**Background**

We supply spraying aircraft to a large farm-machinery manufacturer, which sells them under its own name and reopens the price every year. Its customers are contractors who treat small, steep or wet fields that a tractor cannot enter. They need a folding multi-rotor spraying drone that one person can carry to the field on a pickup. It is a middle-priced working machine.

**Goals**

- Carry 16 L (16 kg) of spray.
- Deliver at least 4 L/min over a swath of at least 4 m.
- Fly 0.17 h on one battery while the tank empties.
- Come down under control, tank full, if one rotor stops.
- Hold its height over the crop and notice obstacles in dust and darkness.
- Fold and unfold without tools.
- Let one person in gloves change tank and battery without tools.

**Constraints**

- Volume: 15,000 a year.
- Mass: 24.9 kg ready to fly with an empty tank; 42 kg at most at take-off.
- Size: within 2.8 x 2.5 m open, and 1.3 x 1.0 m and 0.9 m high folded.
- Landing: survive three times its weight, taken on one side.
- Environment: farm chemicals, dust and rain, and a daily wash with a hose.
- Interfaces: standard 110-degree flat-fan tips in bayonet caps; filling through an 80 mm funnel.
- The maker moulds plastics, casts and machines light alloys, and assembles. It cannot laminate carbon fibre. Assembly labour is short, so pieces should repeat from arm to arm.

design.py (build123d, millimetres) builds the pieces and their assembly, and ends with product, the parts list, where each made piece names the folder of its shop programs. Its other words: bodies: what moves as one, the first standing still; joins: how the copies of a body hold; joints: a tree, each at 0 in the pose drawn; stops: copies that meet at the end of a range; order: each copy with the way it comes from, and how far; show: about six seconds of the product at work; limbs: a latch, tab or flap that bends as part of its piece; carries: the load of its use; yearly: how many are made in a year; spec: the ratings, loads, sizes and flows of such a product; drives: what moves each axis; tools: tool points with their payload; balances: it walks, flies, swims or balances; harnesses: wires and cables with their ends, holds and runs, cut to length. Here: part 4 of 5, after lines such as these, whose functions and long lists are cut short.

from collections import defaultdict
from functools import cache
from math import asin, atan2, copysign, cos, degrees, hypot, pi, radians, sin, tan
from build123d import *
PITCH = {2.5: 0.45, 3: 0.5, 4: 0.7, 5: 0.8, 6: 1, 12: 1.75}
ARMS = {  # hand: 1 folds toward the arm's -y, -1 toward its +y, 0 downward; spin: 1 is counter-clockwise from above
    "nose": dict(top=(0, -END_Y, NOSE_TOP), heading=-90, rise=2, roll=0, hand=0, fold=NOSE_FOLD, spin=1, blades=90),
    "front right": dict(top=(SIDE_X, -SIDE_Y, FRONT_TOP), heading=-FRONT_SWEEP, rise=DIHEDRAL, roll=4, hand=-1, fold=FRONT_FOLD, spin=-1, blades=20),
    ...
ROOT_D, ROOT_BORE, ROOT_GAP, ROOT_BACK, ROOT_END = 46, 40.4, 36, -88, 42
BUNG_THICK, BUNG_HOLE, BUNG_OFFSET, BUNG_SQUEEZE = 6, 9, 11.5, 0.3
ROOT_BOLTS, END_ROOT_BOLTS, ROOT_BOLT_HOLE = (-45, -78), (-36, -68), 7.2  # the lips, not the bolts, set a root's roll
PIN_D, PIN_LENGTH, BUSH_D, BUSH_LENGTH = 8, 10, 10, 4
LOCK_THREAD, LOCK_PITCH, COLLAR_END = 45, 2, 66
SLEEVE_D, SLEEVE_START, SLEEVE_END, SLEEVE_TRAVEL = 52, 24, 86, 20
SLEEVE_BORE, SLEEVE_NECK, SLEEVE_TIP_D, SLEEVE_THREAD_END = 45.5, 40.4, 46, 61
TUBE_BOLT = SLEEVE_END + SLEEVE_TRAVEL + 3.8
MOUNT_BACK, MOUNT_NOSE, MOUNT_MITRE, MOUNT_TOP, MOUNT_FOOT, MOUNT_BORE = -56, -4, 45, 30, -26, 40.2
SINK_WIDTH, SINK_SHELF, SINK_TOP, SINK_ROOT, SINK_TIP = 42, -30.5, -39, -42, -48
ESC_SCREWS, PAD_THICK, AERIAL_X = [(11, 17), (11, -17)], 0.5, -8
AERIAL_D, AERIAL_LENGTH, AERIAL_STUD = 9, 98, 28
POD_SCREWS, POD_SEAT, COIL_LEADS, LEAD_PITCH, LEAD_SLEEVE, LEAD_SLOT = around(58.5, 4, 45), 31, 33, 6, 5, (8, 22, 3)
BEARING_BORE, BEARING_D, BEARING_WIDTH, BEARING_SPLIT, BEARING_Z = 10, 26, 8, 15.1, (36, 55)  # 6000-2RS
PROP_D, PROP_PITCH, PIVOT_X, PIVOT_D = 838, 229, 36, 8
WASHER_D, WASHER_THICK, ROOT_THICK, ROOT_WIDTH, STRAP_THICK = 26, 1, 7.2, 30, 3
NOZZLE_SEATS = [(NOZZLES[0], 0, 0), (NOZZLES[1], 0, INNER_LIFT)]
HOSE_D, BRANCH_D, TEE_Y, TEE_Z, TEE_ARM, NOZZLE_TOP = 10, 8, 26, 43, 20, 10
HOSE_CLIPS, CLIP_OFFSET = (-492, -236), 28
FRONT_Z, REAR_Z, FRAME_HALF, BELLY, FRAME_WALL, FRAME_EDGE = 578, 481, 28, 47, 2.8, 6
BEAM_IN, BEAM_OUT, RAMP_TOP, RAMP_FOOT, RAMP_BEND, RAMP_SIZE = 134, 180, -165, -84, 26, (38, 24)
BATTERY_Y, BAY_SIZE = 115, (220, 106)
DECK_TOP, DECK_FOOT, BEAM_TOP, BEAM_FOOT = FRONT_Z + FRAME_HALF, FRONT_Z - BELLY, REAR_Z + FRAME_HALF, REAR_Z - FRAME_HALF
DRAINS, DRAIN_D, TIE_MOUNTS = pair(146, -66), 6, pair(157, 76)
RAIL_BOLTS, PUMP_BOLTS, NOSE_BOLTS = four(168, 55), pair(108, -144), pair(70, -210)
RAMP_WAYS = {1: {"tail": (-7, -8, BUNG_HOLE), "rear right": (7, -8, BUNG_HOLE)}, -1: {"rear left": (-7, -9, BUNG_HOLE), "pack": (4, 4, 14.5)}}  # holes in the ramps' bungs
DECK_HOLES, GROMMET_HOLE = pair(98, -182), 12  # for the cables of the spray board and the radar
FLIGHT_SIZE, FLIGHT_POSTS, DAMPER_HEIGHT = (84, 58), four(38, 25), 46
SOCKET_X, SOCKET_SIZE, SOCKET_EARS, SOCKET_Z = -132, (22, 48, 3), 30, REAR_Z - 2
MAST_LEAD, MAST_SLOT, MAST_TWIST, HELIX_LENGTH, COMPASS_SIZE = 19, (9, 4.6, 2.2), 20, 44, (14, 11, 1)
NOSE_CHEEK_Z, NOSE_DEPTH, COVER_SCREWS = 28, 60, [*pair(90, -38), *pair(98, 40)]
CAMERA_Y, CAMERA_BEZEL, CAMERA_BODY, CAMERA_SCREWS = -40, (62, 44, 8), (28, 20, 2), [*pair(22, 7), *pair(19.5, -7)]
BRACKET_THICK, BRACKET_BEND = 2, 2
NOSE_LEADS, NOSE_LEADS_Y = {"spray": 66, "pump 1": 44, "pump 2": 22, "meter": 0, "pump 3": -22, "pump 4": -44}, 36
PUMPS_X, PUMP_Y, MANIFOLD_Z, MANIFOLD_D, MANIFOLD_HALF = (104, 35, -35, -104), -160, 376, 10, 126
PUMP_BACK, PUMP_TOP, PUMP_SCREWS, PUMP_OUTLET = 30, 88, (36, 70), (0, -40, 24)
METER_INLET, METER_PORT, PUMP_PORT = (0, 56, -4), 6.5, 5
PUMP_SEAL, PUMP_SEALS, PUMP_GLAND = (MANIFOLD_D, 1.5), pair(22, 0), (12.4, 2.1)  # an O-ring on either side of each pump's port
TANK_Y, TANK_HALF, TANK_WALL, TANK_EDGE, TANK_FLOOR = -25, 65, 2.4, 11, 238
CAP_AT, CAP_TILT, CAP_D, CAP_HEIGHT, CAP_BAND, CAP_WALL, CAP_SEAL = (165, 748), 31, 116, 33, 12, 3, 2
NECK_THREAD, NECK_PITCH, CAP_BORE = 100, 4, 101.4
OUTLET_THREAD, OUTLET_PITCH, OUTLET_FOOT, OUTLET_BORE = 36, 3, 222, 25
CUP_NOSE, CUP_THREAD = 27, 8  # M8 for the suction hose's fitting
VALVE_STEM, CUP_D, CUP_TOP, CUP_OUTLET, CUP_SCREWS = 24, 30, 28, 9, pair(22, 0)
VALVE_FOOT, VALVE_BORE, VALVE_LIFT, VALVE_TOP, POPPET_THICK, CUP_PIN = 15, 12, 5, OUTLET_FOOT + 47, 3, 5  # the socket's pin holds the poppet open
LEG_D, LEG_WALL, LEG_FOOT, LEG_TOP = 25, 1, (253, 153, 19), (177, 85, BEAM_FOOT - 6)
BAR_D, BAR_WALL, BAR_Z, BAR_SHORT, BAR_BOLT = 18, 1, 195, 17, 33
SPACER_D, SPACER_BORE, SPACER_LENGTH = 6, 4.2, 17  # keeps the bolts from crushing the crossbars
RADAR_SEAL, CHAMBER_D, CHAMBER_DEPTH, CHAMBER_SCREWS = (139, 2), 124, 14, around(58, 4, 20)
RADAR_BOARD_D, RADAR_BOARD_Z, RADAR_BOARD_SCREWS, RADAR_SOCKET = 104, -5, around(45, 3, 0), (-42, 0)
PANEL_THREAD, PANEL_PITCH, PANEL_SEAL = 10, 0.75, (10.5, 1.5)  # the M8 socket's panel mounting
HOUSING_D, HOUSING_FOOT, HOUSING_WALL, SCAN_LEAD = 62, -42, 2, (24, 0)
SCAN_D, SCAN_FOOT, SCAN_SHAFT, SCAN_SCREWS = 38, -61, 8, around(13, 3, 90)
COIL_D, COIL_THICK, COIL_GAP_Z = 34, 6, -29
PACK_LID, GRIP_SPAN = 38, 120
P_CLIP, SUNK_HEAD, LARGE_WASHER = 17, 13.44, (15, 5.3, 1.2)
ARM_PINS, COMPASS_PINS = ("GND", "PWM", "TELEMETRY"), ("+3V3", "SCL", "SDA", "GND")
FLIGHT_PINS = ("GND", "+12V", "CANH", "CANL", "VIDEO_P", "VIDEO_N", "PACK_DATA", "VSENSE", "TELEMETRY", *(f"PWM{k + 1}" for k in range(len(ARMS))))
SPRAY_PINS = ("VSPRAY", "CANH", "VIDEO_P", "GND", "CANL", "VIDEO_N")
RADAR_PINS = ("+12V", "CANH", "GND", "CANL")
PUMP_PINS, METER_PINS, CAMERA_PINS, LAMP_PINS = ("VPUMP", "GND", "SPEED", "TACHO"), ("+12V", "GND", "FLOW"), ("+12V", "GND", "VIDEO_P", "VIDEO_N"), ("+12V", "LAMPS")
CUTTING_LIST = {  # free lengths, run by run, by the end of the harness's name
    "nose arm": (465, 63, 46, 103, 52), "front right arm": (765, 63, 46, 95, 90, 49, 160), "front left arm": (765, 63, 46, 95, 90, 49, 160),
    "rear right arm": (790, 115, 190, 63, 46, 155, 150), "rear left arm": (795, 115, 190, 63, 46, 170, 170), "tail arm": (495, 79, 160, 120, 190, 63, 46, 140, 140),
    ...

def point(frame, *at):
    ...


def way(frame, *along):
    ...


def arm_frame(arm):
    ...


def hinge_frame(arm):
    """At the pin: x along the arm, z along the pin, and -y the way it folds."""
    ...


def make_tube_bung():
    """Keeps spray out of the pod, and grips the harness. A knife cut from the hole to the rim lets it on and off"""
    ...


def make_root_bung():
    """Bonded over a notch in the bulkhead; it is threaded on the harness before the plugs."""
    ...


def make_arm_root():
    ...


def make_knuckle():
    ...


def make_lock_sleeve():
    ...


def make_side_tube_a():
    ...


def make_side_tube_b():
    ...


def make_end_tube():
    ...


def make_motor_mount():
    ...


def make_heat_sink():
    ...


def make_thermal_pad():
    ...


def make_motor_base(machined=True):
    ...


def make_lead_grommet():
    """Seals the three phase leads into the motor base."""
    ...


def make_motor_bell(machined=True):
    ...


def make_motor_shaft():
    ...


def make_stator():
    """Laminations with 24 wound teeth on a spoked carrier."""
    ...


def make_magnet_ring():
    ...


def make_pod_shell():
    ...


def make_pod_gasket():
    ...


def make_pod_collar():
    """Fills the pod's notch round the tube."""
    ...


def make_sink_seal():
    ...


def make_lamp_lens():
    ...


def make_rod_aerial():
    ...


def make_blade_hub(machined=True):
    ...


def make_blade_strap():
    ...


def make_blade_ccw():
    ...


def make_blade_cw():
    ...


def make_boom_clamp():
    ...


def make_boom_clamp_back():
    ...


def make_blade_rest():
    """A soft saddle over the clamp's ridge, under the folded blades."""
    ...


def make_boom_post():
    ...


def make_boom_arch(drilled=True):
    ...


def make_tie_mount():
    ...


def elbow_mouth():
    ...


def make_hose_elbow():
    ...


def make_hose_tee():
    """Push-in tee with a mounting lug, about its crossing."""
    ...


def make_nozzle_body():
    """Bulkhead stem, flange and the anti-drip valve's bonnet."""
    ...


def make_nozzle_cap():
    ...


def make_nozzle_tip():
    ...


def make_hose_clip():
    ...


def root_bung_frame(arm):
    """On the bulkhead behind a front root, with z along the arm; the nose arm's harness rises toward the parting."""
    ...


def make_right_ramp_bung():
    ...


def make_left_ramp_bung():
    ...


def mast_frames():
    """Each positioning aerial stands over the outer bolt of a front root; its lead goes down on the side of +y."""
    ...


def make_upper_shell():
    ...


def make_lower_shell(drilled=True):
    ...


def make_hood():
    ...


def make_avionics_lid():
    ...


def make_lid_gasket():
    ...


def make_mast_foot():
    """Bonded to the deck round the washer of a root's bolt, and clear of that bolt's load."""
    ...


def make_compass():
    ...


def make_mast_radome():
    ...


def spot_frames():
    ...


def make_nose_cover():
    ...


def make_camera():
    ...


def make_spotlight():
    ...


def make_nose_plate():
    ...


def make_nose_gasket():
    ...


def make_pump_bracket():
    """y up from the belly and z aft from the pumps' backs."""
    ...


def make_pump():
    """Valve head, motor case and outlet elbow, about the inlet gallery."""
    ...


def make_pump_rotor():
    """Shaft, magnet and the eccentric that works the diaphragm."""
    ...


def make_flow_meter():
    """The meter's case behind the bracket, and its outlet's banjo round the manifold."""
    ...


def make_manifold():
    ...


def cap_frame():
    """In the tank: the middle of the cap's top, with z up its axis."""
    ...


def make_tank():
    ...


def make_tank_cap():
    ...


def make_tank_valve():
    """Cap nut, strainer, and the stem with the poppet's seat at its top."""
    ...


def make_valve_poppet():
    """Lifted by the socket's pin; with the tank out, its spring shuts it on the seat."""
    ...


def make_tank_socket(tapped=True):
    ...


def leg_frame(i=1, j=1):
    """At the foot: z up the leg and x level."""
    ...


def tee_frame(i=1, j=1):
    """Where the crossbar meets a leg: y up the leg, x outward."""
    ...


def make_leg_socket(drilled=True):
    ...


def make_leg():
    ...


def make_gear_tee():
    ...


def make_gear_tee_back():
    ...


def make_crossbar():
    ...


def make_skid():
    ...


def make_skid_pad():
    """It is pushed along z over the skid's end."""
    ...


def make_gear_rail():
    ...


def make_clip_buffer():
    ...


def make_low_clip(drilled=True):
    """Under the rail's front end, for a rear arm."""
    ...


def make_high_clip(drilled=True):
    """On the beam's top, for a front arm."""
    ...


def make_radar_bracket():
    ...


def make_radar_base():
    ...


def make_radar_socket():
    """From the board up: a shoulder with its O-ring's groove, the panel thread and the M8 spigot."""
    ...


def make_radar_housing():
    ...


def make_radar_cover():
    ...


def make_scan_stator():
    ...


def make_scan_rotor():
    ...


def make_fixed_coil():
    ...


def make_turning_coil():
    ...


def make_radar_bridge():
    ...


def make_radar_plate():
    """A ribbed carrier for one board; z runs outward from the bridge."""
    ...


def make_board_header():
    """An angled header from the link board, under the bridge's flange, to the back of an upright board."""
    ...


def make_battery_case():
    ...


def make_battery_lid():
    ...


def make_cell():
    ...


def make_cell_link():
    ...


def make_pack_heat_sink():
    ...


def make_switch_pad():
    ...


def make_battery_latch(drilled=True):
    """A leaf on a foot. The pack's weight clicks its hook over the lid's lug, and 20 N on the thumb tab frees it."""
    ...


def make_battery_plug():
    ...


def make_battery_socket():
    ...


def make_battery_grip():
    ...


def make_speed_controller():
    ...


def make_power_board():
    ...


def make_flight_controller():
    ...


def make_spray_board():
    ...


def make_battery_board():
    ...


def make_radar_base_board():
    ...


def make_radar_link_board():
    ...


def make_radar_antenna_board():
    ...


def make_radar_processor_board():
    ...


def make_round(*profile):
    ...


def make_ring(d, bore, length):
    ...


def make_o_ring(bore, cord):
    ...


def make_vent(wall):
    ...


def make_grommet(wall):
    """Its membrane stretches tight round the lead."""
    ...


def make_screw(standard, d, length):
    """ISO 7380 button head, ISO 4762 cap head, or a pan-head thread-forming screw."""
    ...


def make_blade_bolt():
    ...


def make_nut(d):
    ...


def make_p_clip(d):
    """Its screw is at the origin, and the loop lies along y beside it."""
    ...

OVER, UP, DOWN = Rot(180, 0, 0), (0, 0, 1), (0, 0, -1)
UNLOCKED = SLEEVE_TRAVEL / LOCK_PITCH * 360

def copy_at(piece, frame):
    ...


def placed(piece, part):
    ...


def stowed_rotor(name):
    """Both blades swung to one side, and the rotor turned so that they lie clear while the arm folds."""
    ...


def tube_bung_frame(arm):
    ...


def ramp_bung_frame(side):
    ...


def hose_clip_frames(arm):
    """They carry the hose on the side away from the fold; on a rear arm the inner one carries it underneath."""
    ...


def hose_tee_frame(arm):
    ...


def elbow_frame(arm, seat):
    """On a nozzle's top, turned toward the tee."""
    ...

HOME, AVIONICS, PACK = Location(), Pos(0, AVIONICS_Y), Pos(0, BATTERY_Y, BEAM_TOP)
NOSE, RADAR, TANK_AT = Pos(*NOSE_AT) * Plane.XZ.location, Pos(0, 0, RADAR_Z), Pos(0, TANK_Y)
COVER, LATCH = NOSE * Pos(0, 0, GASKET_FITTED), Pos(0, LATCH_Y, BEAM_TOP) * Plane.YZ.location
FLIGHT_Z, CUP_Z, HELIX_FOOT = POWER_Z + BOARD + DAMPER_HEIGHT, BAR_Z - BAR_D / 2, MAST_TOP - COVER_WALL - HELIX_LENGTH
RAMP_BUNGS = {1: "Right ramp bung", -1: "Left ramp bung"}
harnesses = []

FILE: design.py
COLOURS = {"GND": "black", "CANH": "yellow", "CANL": "green", "VIDEO_P": "blue", "VIDEO_N": "grey", "TELEMETRY": "green", "TACHO": "yellow", "INDEX": "yellow", "LAMPS": "black"}


def colour(net):
    return COLOURS.get(net, "red" if net[0] == "+" or net[:4] in ("VBAT", "VSPR", "VPUM") else "white")


def socket(card, ref, **more):
    return {"board": card, "ref": f"J{ref}", **more}


def terminal(copy, by, frame, spot, out, row=(1, 0, 0), **more):
    return {"on": copy, "by": by, "at": point(frame, *spot), "out": way(frame, *out), "row": way(frame, *row), **more}


def tie(copy, spot, along, frame=HOME):
    return {"tie": copy, "at": point(frame, *spot), "along": way(frame, *along)}


def stuck(by, copy, spot, along, frame=HOME):
    return {"by": by, "on": copy, "at": point(frame, *spot), "along": way(frame, *along)}


def gripped(piece, frame, hole=(BUNG_OFFSET, 0)):
    return {"by": copy_at(piece, frame), "at": point(frame, *hole[:2], BUNG_THICK / 2), "along": way(frame, *UP)}


def leads(start, finish, nets, size, amps):
    return [[net, f"{start}.{k}", f"{finish}.{k}", f"{size} {colour(net)}", amps if colour(net) in ("red", "black") else 0.02] for k, net in enumerate(nets, 1)]


def cores(nets, amps):
    return [[net, str(k), str(k), colour(net), amps if colour(net) in ("red", "black") else 0.02] for k, net in enumerate(nets, 1)]


def harness(name, after, ends, runs, holds=(), cover=None, **conductors):
    """Each run names its ends and holds in turn, with the fitter's points between them; the free lengths come from the cutting list. A cover goes on the first run."""
    lengths = iter(next(row for key, row in CUTTING_LIST.items() if name.endswith(key)))
    laid = [[item for step in run[:-1] for item in ((step, next(lengths, 0)) if isinstance(step, str) else (step,))] + run[-1:] for run in runs]
    if cover:
        laid[0] = {"via": laid[0], "cover": cover}
    harnesses.append({"name": name, "after": after, "ends": ends, "holds": dict(holds), "runs": laid, **conductors})


def hose(name, after, start, finish, run=(), holds=(), d=HOSE_D):
    harness(name, after, {"in": start, "out": finish}, [["in", *run, "out"]], holds, cables=[{"kind": f"white PU hose {d}x{d - 3}", "d": d, "from": "in", "to": "out"}])


def up_the_ramp(x, lift):
    """From a beam into the front deck."""
    return [(x, RAMP_FOOT + 4, REAR_Z + lift), (x, (RAMP_TOP + RAMP_FOOT) / 2 + lift, (FRONT_Z + REAR_Z) / 2 + lift / 2), (x, RAMP_TOP + 6, FRONT_Z + lift - 2)]


def wire_arm(k, name):
    arm, card, shell, plugged = ARMS[name], f"Speed controller-{k}", "Lower shell-1", f"@{name} controller"
    pod, hinge, side = arm_frame(arm), hinge_frame(arm), -1 if "left" in name else 1
    beside = (0, 10 * (-1 if "rear" in name else 1), 0) if arm["hand"] else (0, 0, BUNG_OFFSET)  # the side on which the bundle passes the upright bolts
    ends = {"outlet": socket("Power board-1", k + 1), "command": socket("Power board-1", k + 7, keyed="numbered label"), "supply": socket(card, 1, after=plugged), "signal": socket(card, 3, after=plugged)}
    holds = {"pod": gripped("Tube bung", tube_bung_frame(arm))}
    holds["pod"]["after"] = holds["pod"]["by"]
    bolt = (TUBE_BOLT, beside[1] or 10, 0)
    trunk = ["pod", point(pod, MOUNT_BACK - 10, BUNG_OFFSET, 0), point(hinge, *bolt), point(hinge, 0, 0, 0), point(hinge * Pos(beside), ROOT_BOLTS[0], 0, 0)]
    turn = []
    if arm["top"][1] < 0:
        holds["deck"] = gripped("Root bung", root_bung_frame(arm))
    else:
        x, floor = side * (145 if name == "tail" else 157), FRAME_WALL + 5.5
        holds |= {key: stuck("tape", shell, (x, y, BEAM_FOOT + floor), (0, 1, 0)) for key, y in (("aft", 80), ("fore", -35))}
        holds["deck"] = gripped(RAMP_BUNGS[side], ramp_bung_frame(side), RAMP_WAYS[side][name])
        if name == "tail":
            holds["root"] = stuck("glue", shell, (18, 215, REAR_Z - BELLY + floor + 2.5), (-0.3, 1, 0.1))
            holds["bay"] = stuck("tape", shell, (80, BATTERY_Y + 65, REAR_Z - BELLY + floor), (1, 0, 0))
            trunk += ["root", "bay", (140, 160, REAR_Z - 34), (150, 110, REAR_Z - 18)]
        else:
            holds["aft"] = tie(f"Tie mount-{(3 - side) // 2}", (x, TIE_MOUNTS[0][1], BEAM_FOOT + floor + 4), (0, 1, 0))
        trunk += ["aft", "fore", *up_the_ramp(x + side * 4, -10)[:2]]
        turn = [(x - side * 18, RAMP_TOP + 122 - abs(x), FRONT_Z - 8), (side * 96, -168, FRONT_Z - 2)]
    runs = [[*trunk, "deck"], ["supply", "pod"], ["signal", "pod"], ["deck", *turn, "outlet"], ["deck", *turn, "command"]]
    cables = [{"kind": "3x0.08 cable", "d": 3, "from": "command", "to": "signal", "cores": cores([f"PWM{k}>PWM" if net == "PWM" else net for net in ARM_PINS], 0.02)}]
    if "front" in name:
        ends |= {"aerial": terminal(f"Rod aerial-{(3 - side) // 2}", "U.FL", pod, (AERIAL_X, 0, SINK_TIP + AERIAL_STUD), UP, (0, 1, 0), exit=way(pod, 1, 0, 0), after=plugged),
                 "radio": socket("Flight controller-1", (9 - side) // 2, exit=(0, -1, 0), after="Flight controller-1")}
        runs += [["aerial", "pod"], ["deck", "radio"]]
        cables.append({"kind": "coax", "d": 1.13, "from": "radio", "to": "aerial"})
    harness(f"{name} arm", f"@{name} hinge", ends, runs, holds, "braid", cables=cables,
            wires=[["VBAT", "outlet.2", "supply.2", "AWG12 silicone red", 15], ["GND", "outlet.1", "supply.1", "AWG12 silicone black", 15]])
    harness(f"{name} motor", plugged, {"coils": terminal(f"Stator-{k}", "lead", pod, (COIL_LEADS, 0, MOUNT_TOP), DOWN, (0, -1, 0), pitch=LEAD_PITCH), "bridge": socket(card, 2)},
            [["coils", "bridge"]], wires=[[net, f"coils.{n}", f"bridge.{n}", "AWG12 silicone black", 27] for n, net in enumerate("ABC", 1)])


def wire_body():
    power, face = "Power board-1", BATTERY_Y - SOCKET_SIZE[1] / 2
    pins = {"1": (SOCKET_X - 5, face, BEAM_TOP - 11), "2": (SOCKET_X - 5, face, BEAM_TOP - 19), "3": (SOCKET_X + 1, face, BEAM_TOP - 15)}
    harness("pack leads", "Left ramp bung-1", {"socket": terminal("Battery socket-1", "solder", HOME, (SOCKET_X - 4, face, BEAM_TOP - 15), (0, -1, 0), DOWN, pins=pins), "board": socket(power, 1)},
            [["socket", (-147, 45, REAR_Z + 10), "beam", *up_the_ramp(-152, 4)[:2], "ramp", (-128, -196, FRONT_Z + 8), (-90, -168, FRONT_Z + 2), "board"]],
            {"beam": stuck("tape", "Lower shell-1", (-BEAM_IN - 10.5, -10, REAR_Z - 6), (0, 1, 0)), "ramp": gripped(RAMP_BUNGS[-1], ramp_bung_frame(-1), RAMP_WAYS[-1]["pack"])},
            wires=[["VBAT", "socket.1", "board.1", "AWG6 silicone red", 90], ["GND", "socket.2", "board.2", "AWG6 silicone black", 90], ["PACK_DATA", "socket.3", "board.3", "AWG24 silicone white", 0.02]])
    harness("flight link", "Flight controller-1", {"power": socket(power, 14), "flight": socket("Flight controller-1", 1)}, [["power", "flight"]], wires=leads("power", "flight", FLIGHT_PINS, "AWG28", 0.3))
    for k, mast in enumerate(mast_frames(), 1):
        side = 3 - 2 * k
        harness(f"mast {k}", f"@mast radome-{k}", {"aerial": terminal(f"Helix aerial-{k}", "lead", mast, (0, 7, HELIX_FOOT), DOWN), "receiver": socket("Flight controller-1", k + 1, exit=(0, -1, 0))},
                [["aerial", point(mast, 0, MAST_LEAD, 0), (side * 135, -204, FRONT_Z + 14), (side * 80, -170, FRONT_Z + 20), "receiver"]], cables=[{"kind": "coax", "d": 1.13, "from": "receiver", "to": "aerial"}])
    mast = mast_frames()[0]
    harness("compass", "@mast radome-1", {"compass": terminal("Compass-1", "lead", mast, (0, 0, HELIX_FOOT - 4), DOWN, pitch=1.2), "flight": socket("Flight controller-1", 6, fitted_in_place=True)},
            [["compass", point(mast, 1.5, MAST_LEAD, 0), (135, -199, FRONT_Z + 17), (85, -160, FRONT_Z + 21), "flight"]], cover="sleeve", wires=leads("flight", "compass", COMPASS_PINS, "AWG28", 0.02))
    harness("button", "@battery board", {"board": socket("Battery board-1", 2), "button": terminal("Power button-1", "lead", PACK, (0, 30, PACK_LID - 11), DOWN, pitch=3)},
            [["board", point(PACK, 20, -8, 24), point(PACK, -18, 14, 18), "button"]], wires=leads("board", "button", ("BUTTON", "CELL1"), "AWG28", 0.02))


def through_plate(name):
    frame = NOSE * Pos(NOSE_LEADS[name], NOSE_LEADS_Y, -BRACKET_THICK)
    return {"plate": {"by": copy_at("Plate grommet", frame), "at": point(frame, 0, 0, BRACKET_THICK / 2), "along": way(frame, *UP), "after": "@nose plate"}}


def wire_nose():
    card, (x, y) = "Spray board-1", DECK_HOLES[0]
    harness("spray", "@power", {"power": socket("Power board-1", 15, fitted_in_place=True), "spray": socket(card, 1, fitted_in_place=True, after="@nose plate")},
            [["power", (x - 8, y + 16, FRONT_Z - 4), "grommet", "plate", "spray"]], {"grommet": {"by": "Grommet-1", "at": (x, y, DECK_FOOT + FRAME_WALL / 2), "along": DOWN}, **through_plate("spray")},
            "sleeve", wires=leads("power", "spray", SPRAY_PINS, "AWG22 silicone", 3))
    for k, x in enumerate(PUMPS_X, 1):
        pump = Pos(x, PUMP_Y, MANIFOLD_Z)
        harness(f"pump {k}", "@nose plate", {"board": socket(card, k + 1, fitted_in_place=True, keyed="numbered label"), "pump": terminal(copy_at("Pump", pump), "lead", pump, (-copysign(12, x), -8, PUMP_TOP), UP, pitch=1.5)},
                [["board", "plate", "pump"]], through_plate(f"pump {k}"), "sleeve", wires=leads("board", "pump", [net if net == "GND" else f"{net}{k}" for net in PUMP_PINS], "AWG24", 0.7))
    harness("meter", "@nose plate", {"board": socket(card, 6, fitted_in_place=True), "meter": terminal("Flow meter-1", "lead", Pos(0, PUMP_Y, MANIFOLD_Z), (0, PUMP_BACK + 17, 84), UP, pitch=1.5)},
            [["board", "plate", (0, PUMP_Y + PUMP_BACK, 488), "meter"]], through_plate("meter"), "sleeve", wires=leads("board", "meter", METER_PINS, "AWG24", 0.1))
    harness("camera", "@nose plate", {"board": socket(card, 7), "camera": terminal("Camera-1", "lead", COVER, (0, CAMERA_Y, NOSE_DEPTH - 16), DOWN, pitch=1.2)},
            [["board", point(NOSE, 20, -44, 18), point(NOSE, 18, -18, 26), "camera"]], wires=leads("board", "camera", CAMERA_PINS, "AWG28", 0.2))
    for k, spot in enumerate(spot_frames(), 1):
        harness(f"spotlight {k}", "@nose plate", {"board": socket(card, k + 7), "lamp": terminal(f"Spotlight-{k}", "lead", COVER * spot, (0, 0, -10), DOWN, pitch=1.2)},
                [["board", point(NOSE * spot, 0, -20, -38), point(NOSE * spot, 0, 12, -30), "lamp"]], wires=leads("board", "lamp", LAMP_PINS, "AWG28", 0.25))


def wire_radar():
    (x, y), leg, bar_y = DECK_HOLES[1], leg_frame(-1, -1), tee_frame(1, -1).position.Y + BAR_D / 2 + 2.5
    holds = {"grommet": {"by": "Grommet-2", "at": (x, y, DECK_FOOT + FRAME_WALL / 2), "along": DOWN},
             **{name: tie(copy_at("Leg", leg), (0, 0, z), UP, Pos(0, LEG_D / 2 + 2.7) * leg) for name, z in (("thigh", 350), ("knee", 240))},
             "bar": tie("Crossbar-2", (-130, bar_y, BAR_Z), (1, 0, 0))}
    for name in ("thigh", "knee", "bar"):
        holds[name]["after"] = "@landing gear"
    harness("radar", "@power", {"power": socket("Power board-1", 16, fitted_in_place=True, keyed="label"), "radar": terminal("Radar socket-1", "M8 4", RADAR, (*RADAR_SOCKET, RADAR_BOARD_Z + 20), UP, exit=(0, -1, 0), after="@landing gear")},
            [["power", (-64, -197, FRONT_Z - 10), (x - 1, y - 2, FRONT_Z - 12), "grommet", (-120, -165, 480), (-160, -100, 415), "thigh", "knee", "bar", "radar"]], holds,
            cables=[{"kind": "4x0.14 cable", "d": 4.4, "from": "power", "to": "radar", "cores": cores(("+12V_RADAR", *RADAR_PINS[1:]), 0.9)}])
    harness("turning coil", "@radar link", {"board": socket("Radar link board-1", 1, out=UP), "coil": terminal("Turning coil-1", "lead", RADAR, (0, 0, COIL_GAP_Z - 2.5), DOWN, (0, 1, 0), pitch=1.5)},
            [["board", "coil"]], wires=[[net, f"board.{k}", f"coil.{k}", "AWG26 white", 0.5] for k, net in enumerate(("AC1", "AC2"), 1)])


def lay_hoses():
    row = Pos(0, PUMP_Y, MANIFOLD_Z)
    hose("suction hose", "@landing gear", terminal("Tank socket-1", "fitting", TANK_AT, (0, -CUP_NOSE, CUP_Z + CUP_OUTLET), (0, -1, 0)), terminal("Flow meter-1", "fitting", row, METER_INLET, DOWN))
    for x, name in zip(PUMPS_X, (name for name, arm in ARMS.items() if arm["hand"])):
        arm, pump, side = ARMS[name], row * Pos(x, 0), copysign(1, x)
        tee = hose_tee_frame(arm)
        holds = {key: {"by": copy_at("Hose clip", clip), "at": point(clip, 0, 0, -CLIP_OFFSET), "along": way(clip, 1, 0, 0)} for key, clip in zip(("inner", "outer"), hose_clip_frames(arm))}
        if "rear" in name:
            rail_x, rail_y = RAIL_BOLTS[0]
            holds |= {key: {"by": copy_at("P clip", Pos(side * rail_x, y, LEG_TOP[2])), "at": (side * (rail_x - P_CLIP), y, LEG_TOP[2] - HOSE_D / 2 - 1.3), "along": (0, 1, 0)} for key, y in (("fore", -rail_y), ("aft", rail_y))}
            run = [(side * 42, -194, 460), (side * 66, -162, 488), (side * 96, -129, 478), "fore", "aft", (side * 220, 165, 425)]
        else:
            run = [(side * 125, -225, 480), (side * 190, -275, 535), point(Pos(-side * 10, -32, -14) * hinge_frame(arm), SLEEVE_END, 0, 0)]
        hose(f"{name} hose", "P clip-1", terminal(copy_at("Pump", pump), "fitting", pump, PUMP_OUTLET, UP), terminal(copy_at("Hose tee", tee), "fitting", tee, (0, 0, TEE_ARM), UP), [*run, "inner", "outer"], holds)
        for which, seat in zip(("outer", "inner"), NOZZLE_SEATS):
            elbow, branch = elbow_frame(arm, seat), copysign(1, seat[0]) * arm["hand"]
            hose(f"{name} {which} nozzle", f"@{name} boom", terminal(copy_at("Hose tee", tee), "fitting", tee, (branch * TEE_ARM, 0, 0), (branch, 0, 0), UP),
                 terminal(copy_at("Hose elbow", elbow), "fitting", elbow * elbow_mouth(), (0, 0, 0), UP), d=BRANCH_D)


for number, arm_name in enumerate(ARMS, 1):
    wire_arm(number, arm_name)
for lay in (wire_body, wire_nose, wire_radar, lay_hoses):
    lay()


if __name__ == "__main__":
    assembly = Compound(children=[
        *placed("Lower shell", make_lower_shell()),  # Lower shell
        *placed("Upper shell", make_upper_shell()),  # Upper shell
        *placed("Hood", make_hood()),  # Hood
        *placed("Avionics lid", make_avionics_lid()),  # Avionics lid
        *placed("Lid gasket", make_lid_gasket()),  # Lid gasket
        *placed("Mast foot", make_mast_foot()),  # Mast foot
        *placed("Mast radome", make_mast_radome()),  # Mast radome
        *placed("Nose cover", make_nose_cover()),  # Nose cover
        *placed("Nose plate", make_nose_plate()),  # Nose plate
        *placed("Nose gasket", make_nose_gasket()),  # Nose gasket
        *placed("Pump bracket", make_pump_bracket()),  # Pump bracket
        *placed("Manifold", make_manifold()),  # Manifold
        *placed("Arm root", make_arm_root()),  # Arm root
        *placed("Red arm root", make_arm_root()),  # Red arm root
        *placed("Knuckle", make_knuckle()),  # Knuckle
        *placed("Red knuckle", make_knuckle()),  # Red knuckle
        *placed("Lock sleeve", make_lock_sleeve()),  # Lock sleeve
        *placed("Side tube A", make_side_tube_a()),  # Side tube A
        *placed("Side tube B", make_side_tube_b()),  # Side tube B
        *placed("End tube", make_end_tube()),  # End tube
        *placed("Motor mount", make_motor_mount()),  # Motor mount
        *placed("Heat sink", make_heat_sink()),  # Heat sink
        *placed("Thermal pad", make_thermal_pad()),  # Thermal pad
        *placed("Motor base", make_motor_base()),  # Motor base
        *placed("Motor bell", make_motor_bell()),  # Motor bell
        *placed("Motor shaft", make_motor_shaft()),  # Motor shaft
        *placed("Pod shell", make_pod_shell()),  # Pod shell
        *placed("Lamp lens", make_lamp_lens()),  # Lamp lens
        *placed("Blade hub", make_blade_hub()),  # Blade hub
        *placed("Blade strap", make_blade_strap()),  # Blade strap
        *placed("Blade CCW", make_blade_ccw()),  # Blade CCW
        *placed("Blade CW", make_blade_cw()),  # Blade CW
        *placed("Boom clamp", make_boom_clamp()),  # Boom clamp
        *placed("Boom clamp back", make_boom_clamp_back()),  # Boom clamp back
        *placed("Blade rest", make_blade_rest()),  # Blade rest
        *placed("Boom post", make_boom_post()),  # Boom post
        *placed("Boom arch", make_boom_arch()),  # Boom arch
        *placed("Tank", make_tank()),  # Tank
        *placed("Tank cap", make_tank_cap()),  # Tank cap
        *placed("Tank socket", make_tank_socket()),  # Tank socket
        *placed("Tube bung", make_tube_bung()),  # Tube bung
        *placed("Root bung", make_root_bung()),  # Root bung
        *placed("Right ramp bung", make_right_ramp_bung()),  # Right ramp bung
        *placed("Left ramp bung", make_left_ramp_bung()),  # Left ramp bung
        *placed("Lead grommet", make_lead_grommet()),  # Lead grommet
        *placed("Pod gasket", make_pod_gasket()),  # Pod gasket
        *placed("Pod collar", make_pod_collar()),  # Pod collar
        *placed("Sink seal", make_sink_seal()),  # Sink seal
        *placed("Leg socket", make_leg_socket()),  # Leg socket
        *placed("Leg", make_leg()),  # Leg
        *placed("Gear tee", make_gear_tee()),  # Gear tee
        *placed("Gear tee back", make_gear_tee_back()),  # Gear tee back
        *placed("Crossbar", make_crossbar()),  # Crossbar
        *placed("Skid", make_skid()),  # Skid
        *placed("Skid pad", make_skid_pad()),  # Skid pad
        *placed("Gear rail", make_gear_rail()),  # Gear rail
        *placed("Low clip", make_low_clip()),  # Low clip
        *placed("High clip", make_high_clip()),  # High clip
        *placed("Radar bracket", make_radar_bracket()),  # Radar bracket
        *placed("Radar base", make_radar_base()),  # Radar base
        *placed("Radar housing", make_radar_housing()),  # Radar housing
        *placed("Radar cover", make_radar_cover()),  # Radar cover
        *placed("Radar bridge", make_radar_bridge()),  # Radar bridge
        *placed("Radar plate", make_radar_plate()),  # Radar plate
        *placed("Battery case", make_battery_case()),  # Battery case
        *placed("Battery lid", make_battery_lid()),  # Battery lid
        *placed("Battery latch", make_battery_latch()),  # Battery latch
        *placed("Cell link", make_cell_link()),  # Cell link
        *placed("Pack heat sink", make_pack_heat_sink()),  # Pack heat sink
        *placed("Switch pad", make_switch_pad()),  # Switch pad
        *placed("Speed controller", make_speed_controller()),  # Speed controller
        *placed("Power board", make_power_board()),  # Power board
        *placed("Flight controller", make_flight_controller()),  # Flight controller
        *placed("Spray board", make_spray_board()),  # Spray board
        *placed("Battery board", make_battery_board()),  # Battery board
        *placed("Radar base board", make_radar_base_board()),  # Radar base board
        *placed("Radar link board", make_radar_link_board()),  # Radar link board
        *placed("Radar antenna board", make_radar_antenna_board()),  # Radar antenna board
        *placed("Radar processor board", make_radar_processor_board()),  # Radar processor board
        *placed("Stator", make_stator()),  # Stator
        *placed("Magnet ring", make_magnet_ring()),  # Magnet ring
        *placed("Bearing outer ring", make_ring(BEARING_D, BEARING_SPLIT + 0.1, BEARING_WIDTH)),  # Bearing outer ring
        *placed("Bearing inner ring", make_ring(BEARING_SPLIT, BEARING_BORE, BEARING_WIDTH)),  # Bearing inner ring
        *placed("Bearing spacer", make_ring(14, BEARING_BORE + 0.1, BEARING_Z[1] - BEARING_Z[0] - BEARING_WIDTH)),  # Bearing spacer
        *placed("Retaining washer", make_ring(*LARGE_WASHER)),  # Retaining washer
        *placed("Frame washer", make_ring(*LARGE_WASHER)),  # Frame washer
        *placed("Hinge bush", make_ring(BUSH_D + 0.04, PIN_D + 0.06, BUSH_LENGTH)),  # Hinge bush
        *placed("Hinge pin", make_round((0, 0), (PIN_D / 2 - 0.6, 0), (PIN_D / 2, 0.6), (PIN_D / 2, PIN_LENGTH - 0.6), (PIN_D / 2 - 0.6, PIN_LENGTH), (0, PIN_LENGTH))),  # Hinge pin
        *placed("Blade washer", make_ring(WASHER_D, PIVOT_D + 0.2, WASHER_THICK)),  # Blade washer
        *placed("Blade bolt", make_blade_bolt()),  # Blade bolt
        *placed("Rod aerial", make_rod_aerial()),  # Rod aerial
        *placed("Blanking screw", make_round((0, -6), (2.4, -6), (3, -5.4), (3, 0), (0, 0))),  # Blanking screw
        *placed("Helix aerial", make_round((0, -HELIX_LENGTH), (9.5, -HELIX_LENGTH), (9.5, 0), (0, 0))),  # Helix aerial
        *placed("Compass", make_compass()),  # Compass
        *placed("Hose elbow", make_hose_elbow()),  # Hose elbow
        *placed("Spacer", make_ring(SPACER_D, SPACER_BORE, SPACER_LENGTH)),  # Spacer
        *placed("Clip buffer", make_clip_buffer()),  # Clip buffer
        *placed("Tie mount", make_tie_mount()),  # Tie mount
        *placed("Hose clip", make_hose_clip()),  # Hose clip
        *placed("Hose tee", make_hose_tee()),  # Hose tee
        *placed("P clip", make_p_clip(HOSE_D)),  # P clip
        *placed("Nozzle body", make_nozzle_body()),  # Nozzle body
        *placed("Nozzle cap", make_nozzle_cap()),  # Nozzle cap
        *placed("Nozzle tip", make_nozzle_tip()),  # Nozzle tip
        *placed("Pump", make_pump()),  # Pump
        *placed("Pump rotor", make_pump_rotor()),  # Pump rotor
        *placed("Flow meter", make_flow_meter()),  # Flow meter
        *placed("Pipe plug", make_round((0, -8), (3.4, -8), (3.95, -7), (3.95, 0), (4.8, 0), (4.8, 2), (0, 2))),  # Pipe plug
        *placed("Tank valve", make_tank_valve()),  # Tank valve
        *placed("Valve poppet", make_valve_poppet()),  # Valve poppet
        *placed("Valve spring", make_ring(9, 7.4, VALVE_TOP - OUTLET_FOOT - VALVE_LIFT - POPPET_THICK)),  # Valve spring
        *placed("Stem seal", make_o_ring(20.5, 2)),  # Stem seal
        *placed("Pump seal", make_o_ring(*PUMP_SEAL)),  # Pump seal
        *placed("Radar seal", make_o_ring(*RADAR_SEAL)),  # Radar seal
        *placed("Socket seal", make_o_ring(*PANEL_SEAL)),  # Socket seal
        *placed("Cap gasket", make_ring(102, 88, CAP_SEAL + 0.5)),  # Cap gasket
        *placed("Cap vent", make_vent(CAP_WALL)),  # Cap vent
        *placed("Bay vent", make_vent(FRAME_WALL)),  # Bay vent
        *placed("Camera", make_camera()),  # Camera
        *placed("Spotlight", make_spotlight()),  # Spotlight
        *placed("Grommet", make_grommet(FRAME_WALL)),  # Grommet
        *placed("Plate grommet", make_grommet(BRACKET_THICK)),  # Plate grommet
        *placed("Damper post", make_round((0, -6), (1.5, -6), (1.5, 0), (3, 0), (3, 32), (4.5, 32), (4.5, DAMPER_HEIGHT), (1.5, DAMPER_HEIGHT), (1.5, DAMPER_HEIGHT - 8), (0, DAMPER_HEIGHT - 8))),  # Damper post
        *placed("Scan stator", make_scan_stator()),  # Scan stator
        *placed("Scan rotor", make_scan_rotor()),  # Scan rotor
        *placed("Fixed coil", make_fixed_coil()),  # Fixed coil
        *placed("Turning coil", make_turning_coil()),  # Turning coil
        *placed("Radar socket", make_radar_socket()),  # Radar socket
        *placed("Board header", make_board_header()),  # Board header
        *placed("Cell", make_cell()),  # Cell
        *placed("Battery plug", make_battery_plug()),  # Battery plug
        *placed("Battery socket", make_battery_socket()),  # Battery socket
        *placed("Battery grip", make_battery_grip()),  # Battery grip
        *placed("Power button", make_round((0, -11), (6, -11), (6, 0), (7.5, 0), (7, 2), (0, 2))),  # Power button
        *placed("Standoff M3x8", make_ring(4.2, 3, 8)),  # Standoff M3x8
        *placed("Clinch nut M3", make_round((1.5, -0.9), (2.1, -0.9), (2.1, 0), (3.15, 0), (3.15, 1.5), (1.5, 1.5))),  # Clinch nut M3
        *placed("Countersunk screw M6x16", make_round((0, -16), (2.4, -16), (3, -15.4), (3, 3 - SUNK_HEAD / 2), (SUNK_HEAD / 2, 0), (2.2, 0), (2.2, -2.5), (0, -2.5))),  # Countersunk screw M6x16
        *placed("Nut M3", make_nut(3)),  # Nut M3
        *placed("Lock nut M4", make_nut(4)),  # Lock nut M4
        *placed("Lock nut M5", make_nut(5)),  # Lock nut M5
        *placed("Panel nut M10", make_nut(PANEL_THREAD)),  # Panel nut M10
        *placed("Thin nut M12", make_nut(12)),  # Thin nut M12
        *placed("Button screw M3x30", make_screw("ISO7380", 3, 30)),  # Button screw M3x30
        *placed("Button screw M3x8", make_screw("ISO7380", 3, 8)),  # Button screw M3x8
        *placed("Button screw M4x10", make_screw("ISO7380", 4, 10)),  # Button screw M4x10
        *placed("Button screw M4x14", make_screw("ISO7380", 4, 14)),  # Button screw M4x14
        *placed("Button screw M4x16", make_screw("ISO7380", 4, 16)),  # Button screw M4x16
        *placed("Button screw M4x30", make_screw("ISO7380", 4, 30)),  # Button screw M4x30
        *placed("Button screw M4x35", make_screw("ISO7380", 4, 35)),  # Button screw M4x35
        *placed("Button screw M4x40", make_screw("ISO7380", 4, 40)),  # Button screw M4x40
        *placed("Button screw M4x45", make_screw("ISO7380", 4, 45)),  # Button screw M4x45
        *placed("Button screw M5x10", make_screw("ISO7380", 5, 10)),  # Button screw M5x10
        *placed("Button screw M6x20", make_screw("ISO7380", 6, 20)),  # Button screw M6x20
        *placed("Cap screw M2.5x6", make_screw("ISO4762", 2.5, 6)),  # Cap screw M2.5x6
        *placed("Cap screw M4x10", make_screw("ISO4762", 4, 10)),  # Cap screw M4x10
        *placed("Cap screw M4x50", make_screw("ISO4762", 4, 50)),  # Cap screw M4x50
        *placed("Cap screw M4x60", make_screw("ISO4762", 4, 60)),  # Cap screw M4x60
        *placed("Cap screw M5x70", make_screw("ISO4762", 5, 70)),  # Cap screw M5x70
        *placed("Cap screw M5x85", make_screw("ISO4762", 5, 85)),  # Cap screw M5x85
        *placed("Tapping screw 2.2x9.5", make_screw("TAPPING", 2.2, 9.5)),  # Tapping screw 2.2x9.5
        *placed("Tapping screw 2.9x13", make_screw("TAPPING", 2.9, 13)),  # Tapping screw 2.9x13
        *placed("Tapping screw 2.9x16", make_screw("TAPPING", 2.9, 16)),  # Tapping screw 2.9x16
        *placed("Tapping screw 2.9x6.5", make_screw("TAPPING", 2.9, 6.5)),  # Tapping screw 2.9x6.5
        *placed("Tapping screw 2.9x9.5", make_screw("TAPPING", 2.9, 9.5)),  # Tapping screw 2.9x9.5
        *placed("Tapping screw 3.5x13", make_screw("TAPPING", 3.5, 13)),  # Tapping screw 3.5x13
        *placed("Tapping screw 4.2x13", make_screw("TAPPING", 4.2, 13)),  # Tapping screw 4.2x13
    ])


def thread(male, d, start, end, pitch=None):
    return {"male": male, "d": d, "pitch": pitch or PITCH[d], "from": start, "to": end}


def running(turns):
    """Rotors, pumps and radar after so many turns of the rotors."""
    return {**{f"{name} rotor": arm["spin"] * turns * 360 for name, arm in ARMS.items()}, **{f"pump {k + 1}": turns * 360 for k in range(len(PUMPS_X))}, "radar": turns * 120}


def folded(share, *kinds):
    return {f"{name} fold": share * arm["fold"] for name, arm in ARMS.items() if name.split()[0] in kinds}


STOWED = {key: value for name in ARMS for key, value in {**stowed_rotor(name), f"{name} lock": UNLOCKED}.items()}
product = {
    "name": "Folding six-rotor crop sprayer",
    "yearly": 15000,
    "pieces": {
        "Lower shell": {"folder": "lower_shell", "material": "PA6-GF30", "finish": "#34363c plastic"},
        "Upper shell": {"folder": "upper_shell", "material": "PA6-GF30", "finish": "#34363c plastic"},
        "Hood": {"folder": "hood", "material": "ASA", "finish": "#4b505a plastic"},
        "Avionics lid": {"folder": "avionics_lid", "material": "aluminium A380", "finish": "#26272b paint"},
        "Lid gasket": {"folder": "lid_gasket", "material": "rubber EPDM", "finish": "black rubber"},
        "Mast foot": {"folder": "mast_foot", "material": "ASA", "finish": "#34363c plastic"},
        "Mast radome": {"folder": "mast_radome", "material": "ASA", "finish": "#34363c plastic"},
        "Nose cover": {"folder": "nose_cover", "material": "ASA", "finish": "#e8452c plastic"},
        "Nose plate": {"folder": "nose_plate", "material": "aluminium 5052-H32", "finish": "#26272b paint"},
        "Nose gasket": {"folder": "nose_gasket", "material": "rubber EPDM", "finish": "black rubber"},
        "Pump bracket": {"folder": "pump_bracket", "material": "aluminium 5052-H32", "finish": "#26272b paint"},
        "Manifold": {"folder": "manifold", "material": "stainless steel 316", "finish": "blackened steel"},
        "Arm root": {"folder": "arm_root", "material": "aluminium 6061-T6", "finish": "#26272b paint"},
        "Red arm root": {"folder": "arm_root", "material": "aluminium 6061-T6", "finish": "#d23422 paint"},
        "Knuckle": {"folder": "knuckle", "material": "aluminium 6061-T6", "finish": "#26272b paint", "threads": [thread(True, LOCK_THREAD, (ROOT_END, 0, 0), (COLLAR_END, 0, 0), LOCK_PITCH)]},

        "Red knuckle": {"folder": "knuckle", "material": "aluminium 6061-T6", "finish": "#d23422 paint", "threads": [thread(True, LOCK_THREAD, (ROOT_END, 0, 0), (COLLAR_END, 0, 0), LOCK_PITCH)]},
        "Lock sleeve": {"folder": "lock_sleeve", "material": "aluminium 6061-T6", "finish": "#26272b paint", "threads": [thread(False, LOCK_THREAD, (ROOT_END, 0, 0), (SLEEVE_THREAD_END, 0, 0), LOCK_PITCH)]},
        "Side tube A": {"folder": "side_tube_a", "material": "aluminium 7075-T6", "finish": "#2c2e35 paint"},
        "Side tube B": {"folder": "side_tube_b", "material": "aluminium 7075-T6", "finish": "#2c2e35 paint"},
        "End tube": {"folder": "end_tube", "material": "aluminium 7075-T6", "finish": "#2c2e35 paint"},
        "Motor mount": {"folder": "motor_mount", "material": "aluminium 6063-T6", "finish": "#26272b paint"},
        "Heat sink": {"folder": "heat_sink", "material": "aluminium 6063-T6", "finish": "#26272b paint"},
        "Thermal pad": {"folder": "thermal_pad", "material": "silicone", "finish": "grey plastic"},
        "Motor base": {"folder": "motor_base", "material": "aluminium A380", "finish": "#26272b paint"},
        "Motor bell": {"folder": "motor_bell", "material": "aluminium A380", "finish": "#3a3b40 paint"},
        "Motor shaft": {"folder": "motor_shaft", "material": "stainless steel 303", "finish": "stainless steel"},
        "Pod shell": {"folder": "pod_shell", "material": "ASA", "finish": "#1e1f22 plastic"},
        "Lamp lens": {"folder": "lamp_lens", "material": "PC", "finish": "#ff2a22 plastic"},
        "Blade hub": {"folder": "blade_hub", "material": "aluminium A380", "finish": "#26272b paint"},
        "Blade strap": {"folder": "blade_strap", "material": "aluminium 5052-H32", "finish": "#26272b paint"},
        "Blade CCW": {"folder": "blade_ccw", "material": "PA6-GF30", "finish": "#34363c plastic"},
        "Blade CW": {"folder": "blade_cw", "material": "PA6-GF30", "finish": "#34363c plastic"},
        "Boom clamp": {"folder": "boom_clamp", "material": "PA6-GF30", "finish": "#1e1f22 plastic"},
        "Boom clamp back": {"folder": "boom_clamp_back", "material": "PA6-GF30", "finish": "#1e1f22 plastic"},
        "Blade rest": {"folder": "blade_rest", "material": "rubber EPDM", "finish": "#f26a2a plastic"},
        "Boom post": {"folder": "boom_post", "material": "aluminium 6061-T6", "finish": "#26272b paint"},
        "Boom arch": {"folder": "boom_arch", "material": "PA6-GF30", "finish": "#34363c plastic"},
        "Tank": {"folder": "tank", "material": "HDPE", "finish": "#f1efe8 plastic", "threads": [thread(True, NECK_THREAD, point(cap_frame(), 0, 0, -CAP_WALL - CAP_SEAL), point(cap_frame(), 0, 0, -CAP_HEIGHT), NECK_PITCH), thread(True, OUTLET_THREAD, (0, 0, OUTLET_FOOT), (0, 0, TANK_FLOOR - 3), OUTLET_PITCH)]},
        "Tank cap": {"folder": "tank_cap", "material": "PP", "finish": "#34363c plastic", "threads": [thread(False, NECK_THREAD, (0, 0, -CAP_HEIGHT), (0, 0, -CAP_WALL), NECK_PITCH)]},
        "Tank socket": {"folder": "tank_socket", "material": "PP", "finish": "#1e1f22 plastic"},
        "Tube bung": {"folder": "tube_bung", "material": "rubber EPDM", "finish": "black rubber"},
        "Root bung": {"folder": "root_bung", "material": "rubber EPDM", "finish": "black rubber"},
        "Right ramp bung": {"folder": "right_ramp_bung", "material": "rubber EPDM", "finish": "black rubber"},
        "Left ramp bung": {"folder": "left_ramp_bung", "material": "rubber EPDM", "finish": "black rubber"},
        "Lead grommet": {"folder": "lead_grommet", "material": "rubber EPDM", "finish": "black rubber"},
        "Pod gasket": {"folder": "pod_gasket", "material": "rubber EPDM", "finish": "black rubber"},
        "Pod collar": {"folder": "pod_collar", "material": "rubber EPDM", "finish": "black rubber"},
        "Sink seal": {"folder": "sink_seal", "material": "rubber EPDM", "finish": "black rubber"},
        "Leg socket": {"folder": "leg_socket", "material": "aluminium A380", "finish": "#26272b paint"},
        "Leg": {"folder": "leg", "material": "aluminium 6061-T6", "finish": "#34363c paint"},
        "Gear tee": {"folder": "gear_tee", "material": "PA6-GF30", "finish": "#1e1f22 plastic"},
        "Gear tee back": {"folder": "gear_tee_back", "material": "PA6-GF30", "finish": "#1e1f22 plastic"},
        "Crossbar": {"folder": "crossbar", "material": "aluminium 6061-T6", "finish": "#34363c paint"},
        "Skid": {"folder": "skid", "material": "aluminium 7075-T6", "finish": "#34363c paint"},
        "Skid pad": {"folder": "skid_pad", "material": "rubber EPDM", "finish": "black rubber"},
        "Gear rail": {"folder": "gear_rail", "material": "aluminium 6061-T6", "finish": "#26272b paint"},
        "Low clip": {"folder": "low_clip", "material": "PA6-GF30", "finish": "#1e1f22 plastic"},
        "High clip": {"folder": "high_clip", "material": "PA6-GF30", "finish": "#1e1f22 plastic"},
        "Radar bracket": {"folder": "radar_bracket", "material": "aluminium 6063-T6", "finish": "#26272b paint"},
        "Radar base": {"folder": "radar_base", "material": "aluminium A380", "finish": "#8b8d90 paint"},
        "Radar housing": {"folder": "radar_housing", "material": "aluminium A380", "finish": "aluminium"},
        "Radar cover": {"folder": "radar_cover", "material": "ASA", "finish": "#1e1f22 plastic"},
        "Radar bridge": {"folder": "radar_bridge", "material": "aluminium 6063-T6", "finish": "aluminium"},
        "Radar plate": {"folder": "radar_plate", "material": "aluminium A380", "finish": "aluminium"},
        "Battery case": {"folder": "battery_case", "material": "PC-ABS V0", "finish": "#8f9296 plastic"},
        "Battery lid": {"folder": "battery_lid", "material": "PC-ABS V0", "finish": "#6a6d72 plastic"},
        "Battery latch": {"folder": "battery_latch", "material": "acetal (POM)", "finish": "#1e1f22 plastic"},
        "Cell link": {"folder": "cell_link", "material": "copper", "finish": "copper"},
        "Pack heat sink": {"folder": "pack_heat_sink", "material": "aluminium 6063-T6", "finish": "#26272b paint"},
        "Switch pad": {"folder": "switch_pad", "material": "silicone", "finish": "grey plastic"},
        "Speed controller": {"folder": "speed_controller", "material": "FR4", "finish": "green plastic"},
        "Power board": {"folder": "power_board", "material": "FR4", "finish": "green plastic"},
        "Flight controller": {"folder": "flight_controller", "material": "FR4", "finish": "green plastic"},
        "Spray board": {"folder": "spray_board", "material": "FR4", "finish": "green plastic"},
        "Battery board": {"folder": "battery_board", "material": "FR4", "finish": "green plastic"},
        "Radar base board": {"folder": "radar_base_board", "material": "FR4", "finish": "green plastic"},
        "Radar link board": {"folder": "radar_link_board", "material": "FR4", "finish": "green plastic"},
        "Radar antenna board": {"folder": "radar_antenna_board", "material": "FR4", "finish": "green plastic"},
        "Radar processor board": {"folder": "radar_processor_board", "material": "FR4", "finish": "green plastic"},
        "Stator": {"bought": "frameless outer-rotor brushless motor 10015, 24 slots, 28 poles, 75 rpm/V, 52 V 2400 W", "finish": "copper", "grams": 300},
        "Magnet ring": {"bought": "frameless outer-rotor brushless motor 10015, 24 slots, 28 poles, 75 rpm/V, 52 V 2400 W", "finish": "#3a3b40 paint", "grams": 125},
        "Bearing outer ring": {"bought": "BEARING 6000", "finish": "stainless steel"},
        "Bearing inner ring": {"bought": "BEARING 6000", "finish": "stainless steel"},
        "Bearing spacer": {"bought": "aluminium bearing spacer 10.1 x 14 x 11", "finish": "aluminium", "grams": 2.2},
        "Retaining washer": {"bought": "large washer ISO 7093 5.3 x 15 x 1.2", "finish": "stainless steel", "grams": 1.5},
        "Frame washer": {"bought": "large washer ISO 7093 5.3 x 15 x 1.2, black", "finish": "blackened steel", "grams": 1.5},
        "Hinge bush": {"bought": "steel-backed PTFE plain bearing 8 x 10 x 4", "finish": "stainless steel", "grams": 0.8},
        "Hinge pin": {"bought": "ISO2338 8x10", "finish": "stainless steel"},
        "Blade washer": {"bought": "PTFE friction washer 8.2 x 26 x 1", "material": "PTFE", "finish": "white plastic", "grams": 1},
        "Blade bolt": {"bought": "low-head shoulder screw 8 x 12, M6, stainless", "finish": "stainless steel", "grams": 9, "threads": [thread(True, 6, (0, 0, -12), (0, 0, -18.7))]},
        "Rod aerial": {"bought": "stud-mount rod antenna 2.4 and 5.8 GHz with a rigid feed and U.FL socket", "finish": "#1e1f22 plastic", "grams": 12, "threads": [thread(True, 6, (0, 0, 0), (0, 0, 8))]},
        "Blanking screw": {"bought": "ISO4026 M6x6", "finish": "stainless steel"},
        "Helix aerial": {"bought": "embedded helix GNSS antenna with coaxial lead", "finish": "green plastic", "grams": 14},
        "Compass": {"bought": "three-axis compass module IST8310, 3.3 V, with lead", "finish": "green plastic", "grams": 2},
        "Hose elbow": {"bought": "push-in stem elbow for 8 mm hose", "material": "acetal (POM)", "finish": "#1e1f22 plastic", "grams": 3},
        "Spacer": {"bought": "stainless spacer sleeve 6 x 4.2 x 17", "finish": "stainless steel", "grams": 2},
        "Clip buffer": {"bought": "push-in rubber buffer 8 x 3.5 for a 3 mm hole", "material": "rubber EPDM", "finish": "black rubber", "grams": 0.3},
        "Tie mount": {"bought": "adhesive nylon cable tie mount 12 x 12", "material": "PA6", "finish": "#1e1f22 plastic", "grams": 0.5},
        "Hose clip": {"bought": "nylon hose clip for 40 mm tube and 10 mm hose", "material": "PA6", "finish": "#1e1f22 plastic", "grams": 2},
        "Hose tee": {"bought": "push-in reducing tee 8-10-8 with mounting lug", "material": "acetal (POM)", "finish": "#1e1f22 plastic", "grams": 14},
        "P clip": {"bought": "nylon P-clip 10 mm", "material": "PA6", "finish": "#1e1f22 plastic", "grams": 1},
        "Nozzle body": {"bought": "spray nozzle with anti-drip valve, bayonet cap and 110-015 flat fan tip", "finish": "#1e1f22 plastic", "grams": 14, "threads": [thread(True, 12, (0, 0, NOZZLE_TOP), (0, 0, -4))]},
        "Nozzle cap": {"bought": "spray nozzle with anti-drip valve, bayonet cap and 110-015 flat fan tip", "finish": "#f26a2a plastic", "grams": 8},
        "Nozzle tip": {"bought": "spray nozzle with anti-drip valve, bayonet cap and 110-015 flat fan tip", "finish": "#f26a2a plastic", "grams": 2},
        "Pump": {"bought": "diaphragm pump with brushless motor and driver, 52 V 35 W, 1.2 L/min at 4 bar", "finish": "#1e1f22 plastic", "grams": 235, "threads": [thread(False, 4, (0, PUMP_BACK, z), (0, PUMP_BACK - 9, z)) for z in PUMP_SCREWS]},
        "Pump rotor": {"bought": "diaphragm pump with brushless motor and driver, 52 V 35 W, 1.2 L/min at 4 bar", "finish": "stainless steel", "grams": 65},
        "Flow meter": {"bought": "electromagnetic flow meter 12 V 1 W, 0.25 to 6 L/min", "finish": "#1e1f22 plastic", "grams": 120, "threads": [thread(False, 4, (0, PUMP_BACK + 2, z), (0, PUMP_BACK + 11, z)) for z in PUMP_SCREWS]},
        "Pipe plug": {"bought": "stainless sealing plug 8 mm", "finish": "stainless steel", "grams": 3},
        "Tank valve": {"bought": "self-closing tank outlet valve with sprung poppet, seat gasket and 50 mesh strainer", "material": "PP", "finish": "#1e1f22 plastic", "grams": 35, "threads": [thread(False, OUTLET_THREAD, (0, 0, OUTLET_FOOT + 13), (0, 0, OUTLET_FOOT), OUTLET_PITCH)]},
        "Valve poppet": {"bought": "self-closing tank outlet valve with sprung poppet, seat gasket and 50 mesh strainer", "material": "PP", "finish": "#1e1f22 plastic", "grams": 1.5},
        "Valve spring": {"bought": "self-closing tank outlet valve with sprung poppet, seat gasket and 50 mesh strainer", "finish": "stainless steel", "grams": 1.5},
        "Stem seal": {"bought": "ORING 20.5x2", "material": "rubber FKM"},
        "Pump seal": {"bought": "ORING 10x1.5", "material": "rubber FKM"},
        "Radar seal": {"bought": "ORING 139x2", "material": "rubber EPDM"},
        "Socket seal": {"bought": "ORING 10.5x1.5", "material": "rubber FKM"},
        "Cap gasket": {"bought": "flat gasket rubber EPDM 88 x 102 x 2.5", "material": "rubber EPDM", "finish": "black rubber", "grams": 5},
        "Cap vent": {"bought": "push-in membrane vent 6 mm", "material": "TPE", "finish": "white plastic", "grams": 1},
        "Bay vent": {"bought": "push-in membrane vent 6 mm, IP67", "material": "TPE", "finish": "#1e1f22 plastic", "grams": 1},
        "Camera": {"bought": "pilot-view camera module 12 V 2 W, IP67", "finish": "#1e1f22 plastic", "grams": 35},
        "Spotlight": {"bought": "LED spotlight module 12 V 3 W", "finish": "#2a2020 plastic", "grams": 10},
        "Grommet": {"bought": "membrane grommet IP67 for 4 to 6 mm cable, 12 mm hole, 3 mm wall", "material": "rubber EPDM", "finish": "black rubber", "grams": 1},
        "Plate grommet": {"bought": "membrane grommet IP67 for 4 to 6 mm cable, 12 mm hole, 2 mm wall", "material": "rubber EPDM", "finish": "black rubber", "grams": 1},
        "Damper post": {"bought": "M3 standoff with silicone damper, 46 mm", "finish": "grey plastic", "grams": 3, "threads": [thread(True, 3, (0, 0, 0), (0, 0, -6)), thread(False, 3, (0, 0, DAMPER_HEIGHT), (0, 0, DAMPER_HEIGHT - 8))]},
        "Scan stator": {"bought": "hollow-shaft brushless motor 3510 with bearings, driver and Hall sensor, 12 V 6 W", "finish": "#1e1f22 plastic", "grams": 42, "threads": [thread(False, 2.5, (x, y, HOUSING_FOOT), (x, y, HOUSING_FOOT - 5)) for x, y in SCAN_SCREWS]},
        "Scan rotor": {"bought": "hollow-shaft brushless motor 3510 with bearings, driver and Hall sensor, 12 V 6 W", "finish": "#1e1f22 plastic", "grams": 26, "threads": [thread(False, 2.5, (x, y, SCAN_FOOT), (x, y, SCAN_FOOT + 4)) for x, y in SCAN_SCREWS]},
        "Fixed coil": {"bought": "wireless power transmitter coil 15 W in a pot core, on a pin base", "finish": "copper", "grams": 22},
        "Turning coil": {"bought": "wireless power receiver coil 15 W in a pot core", "finish": "copper", "grams": 18},
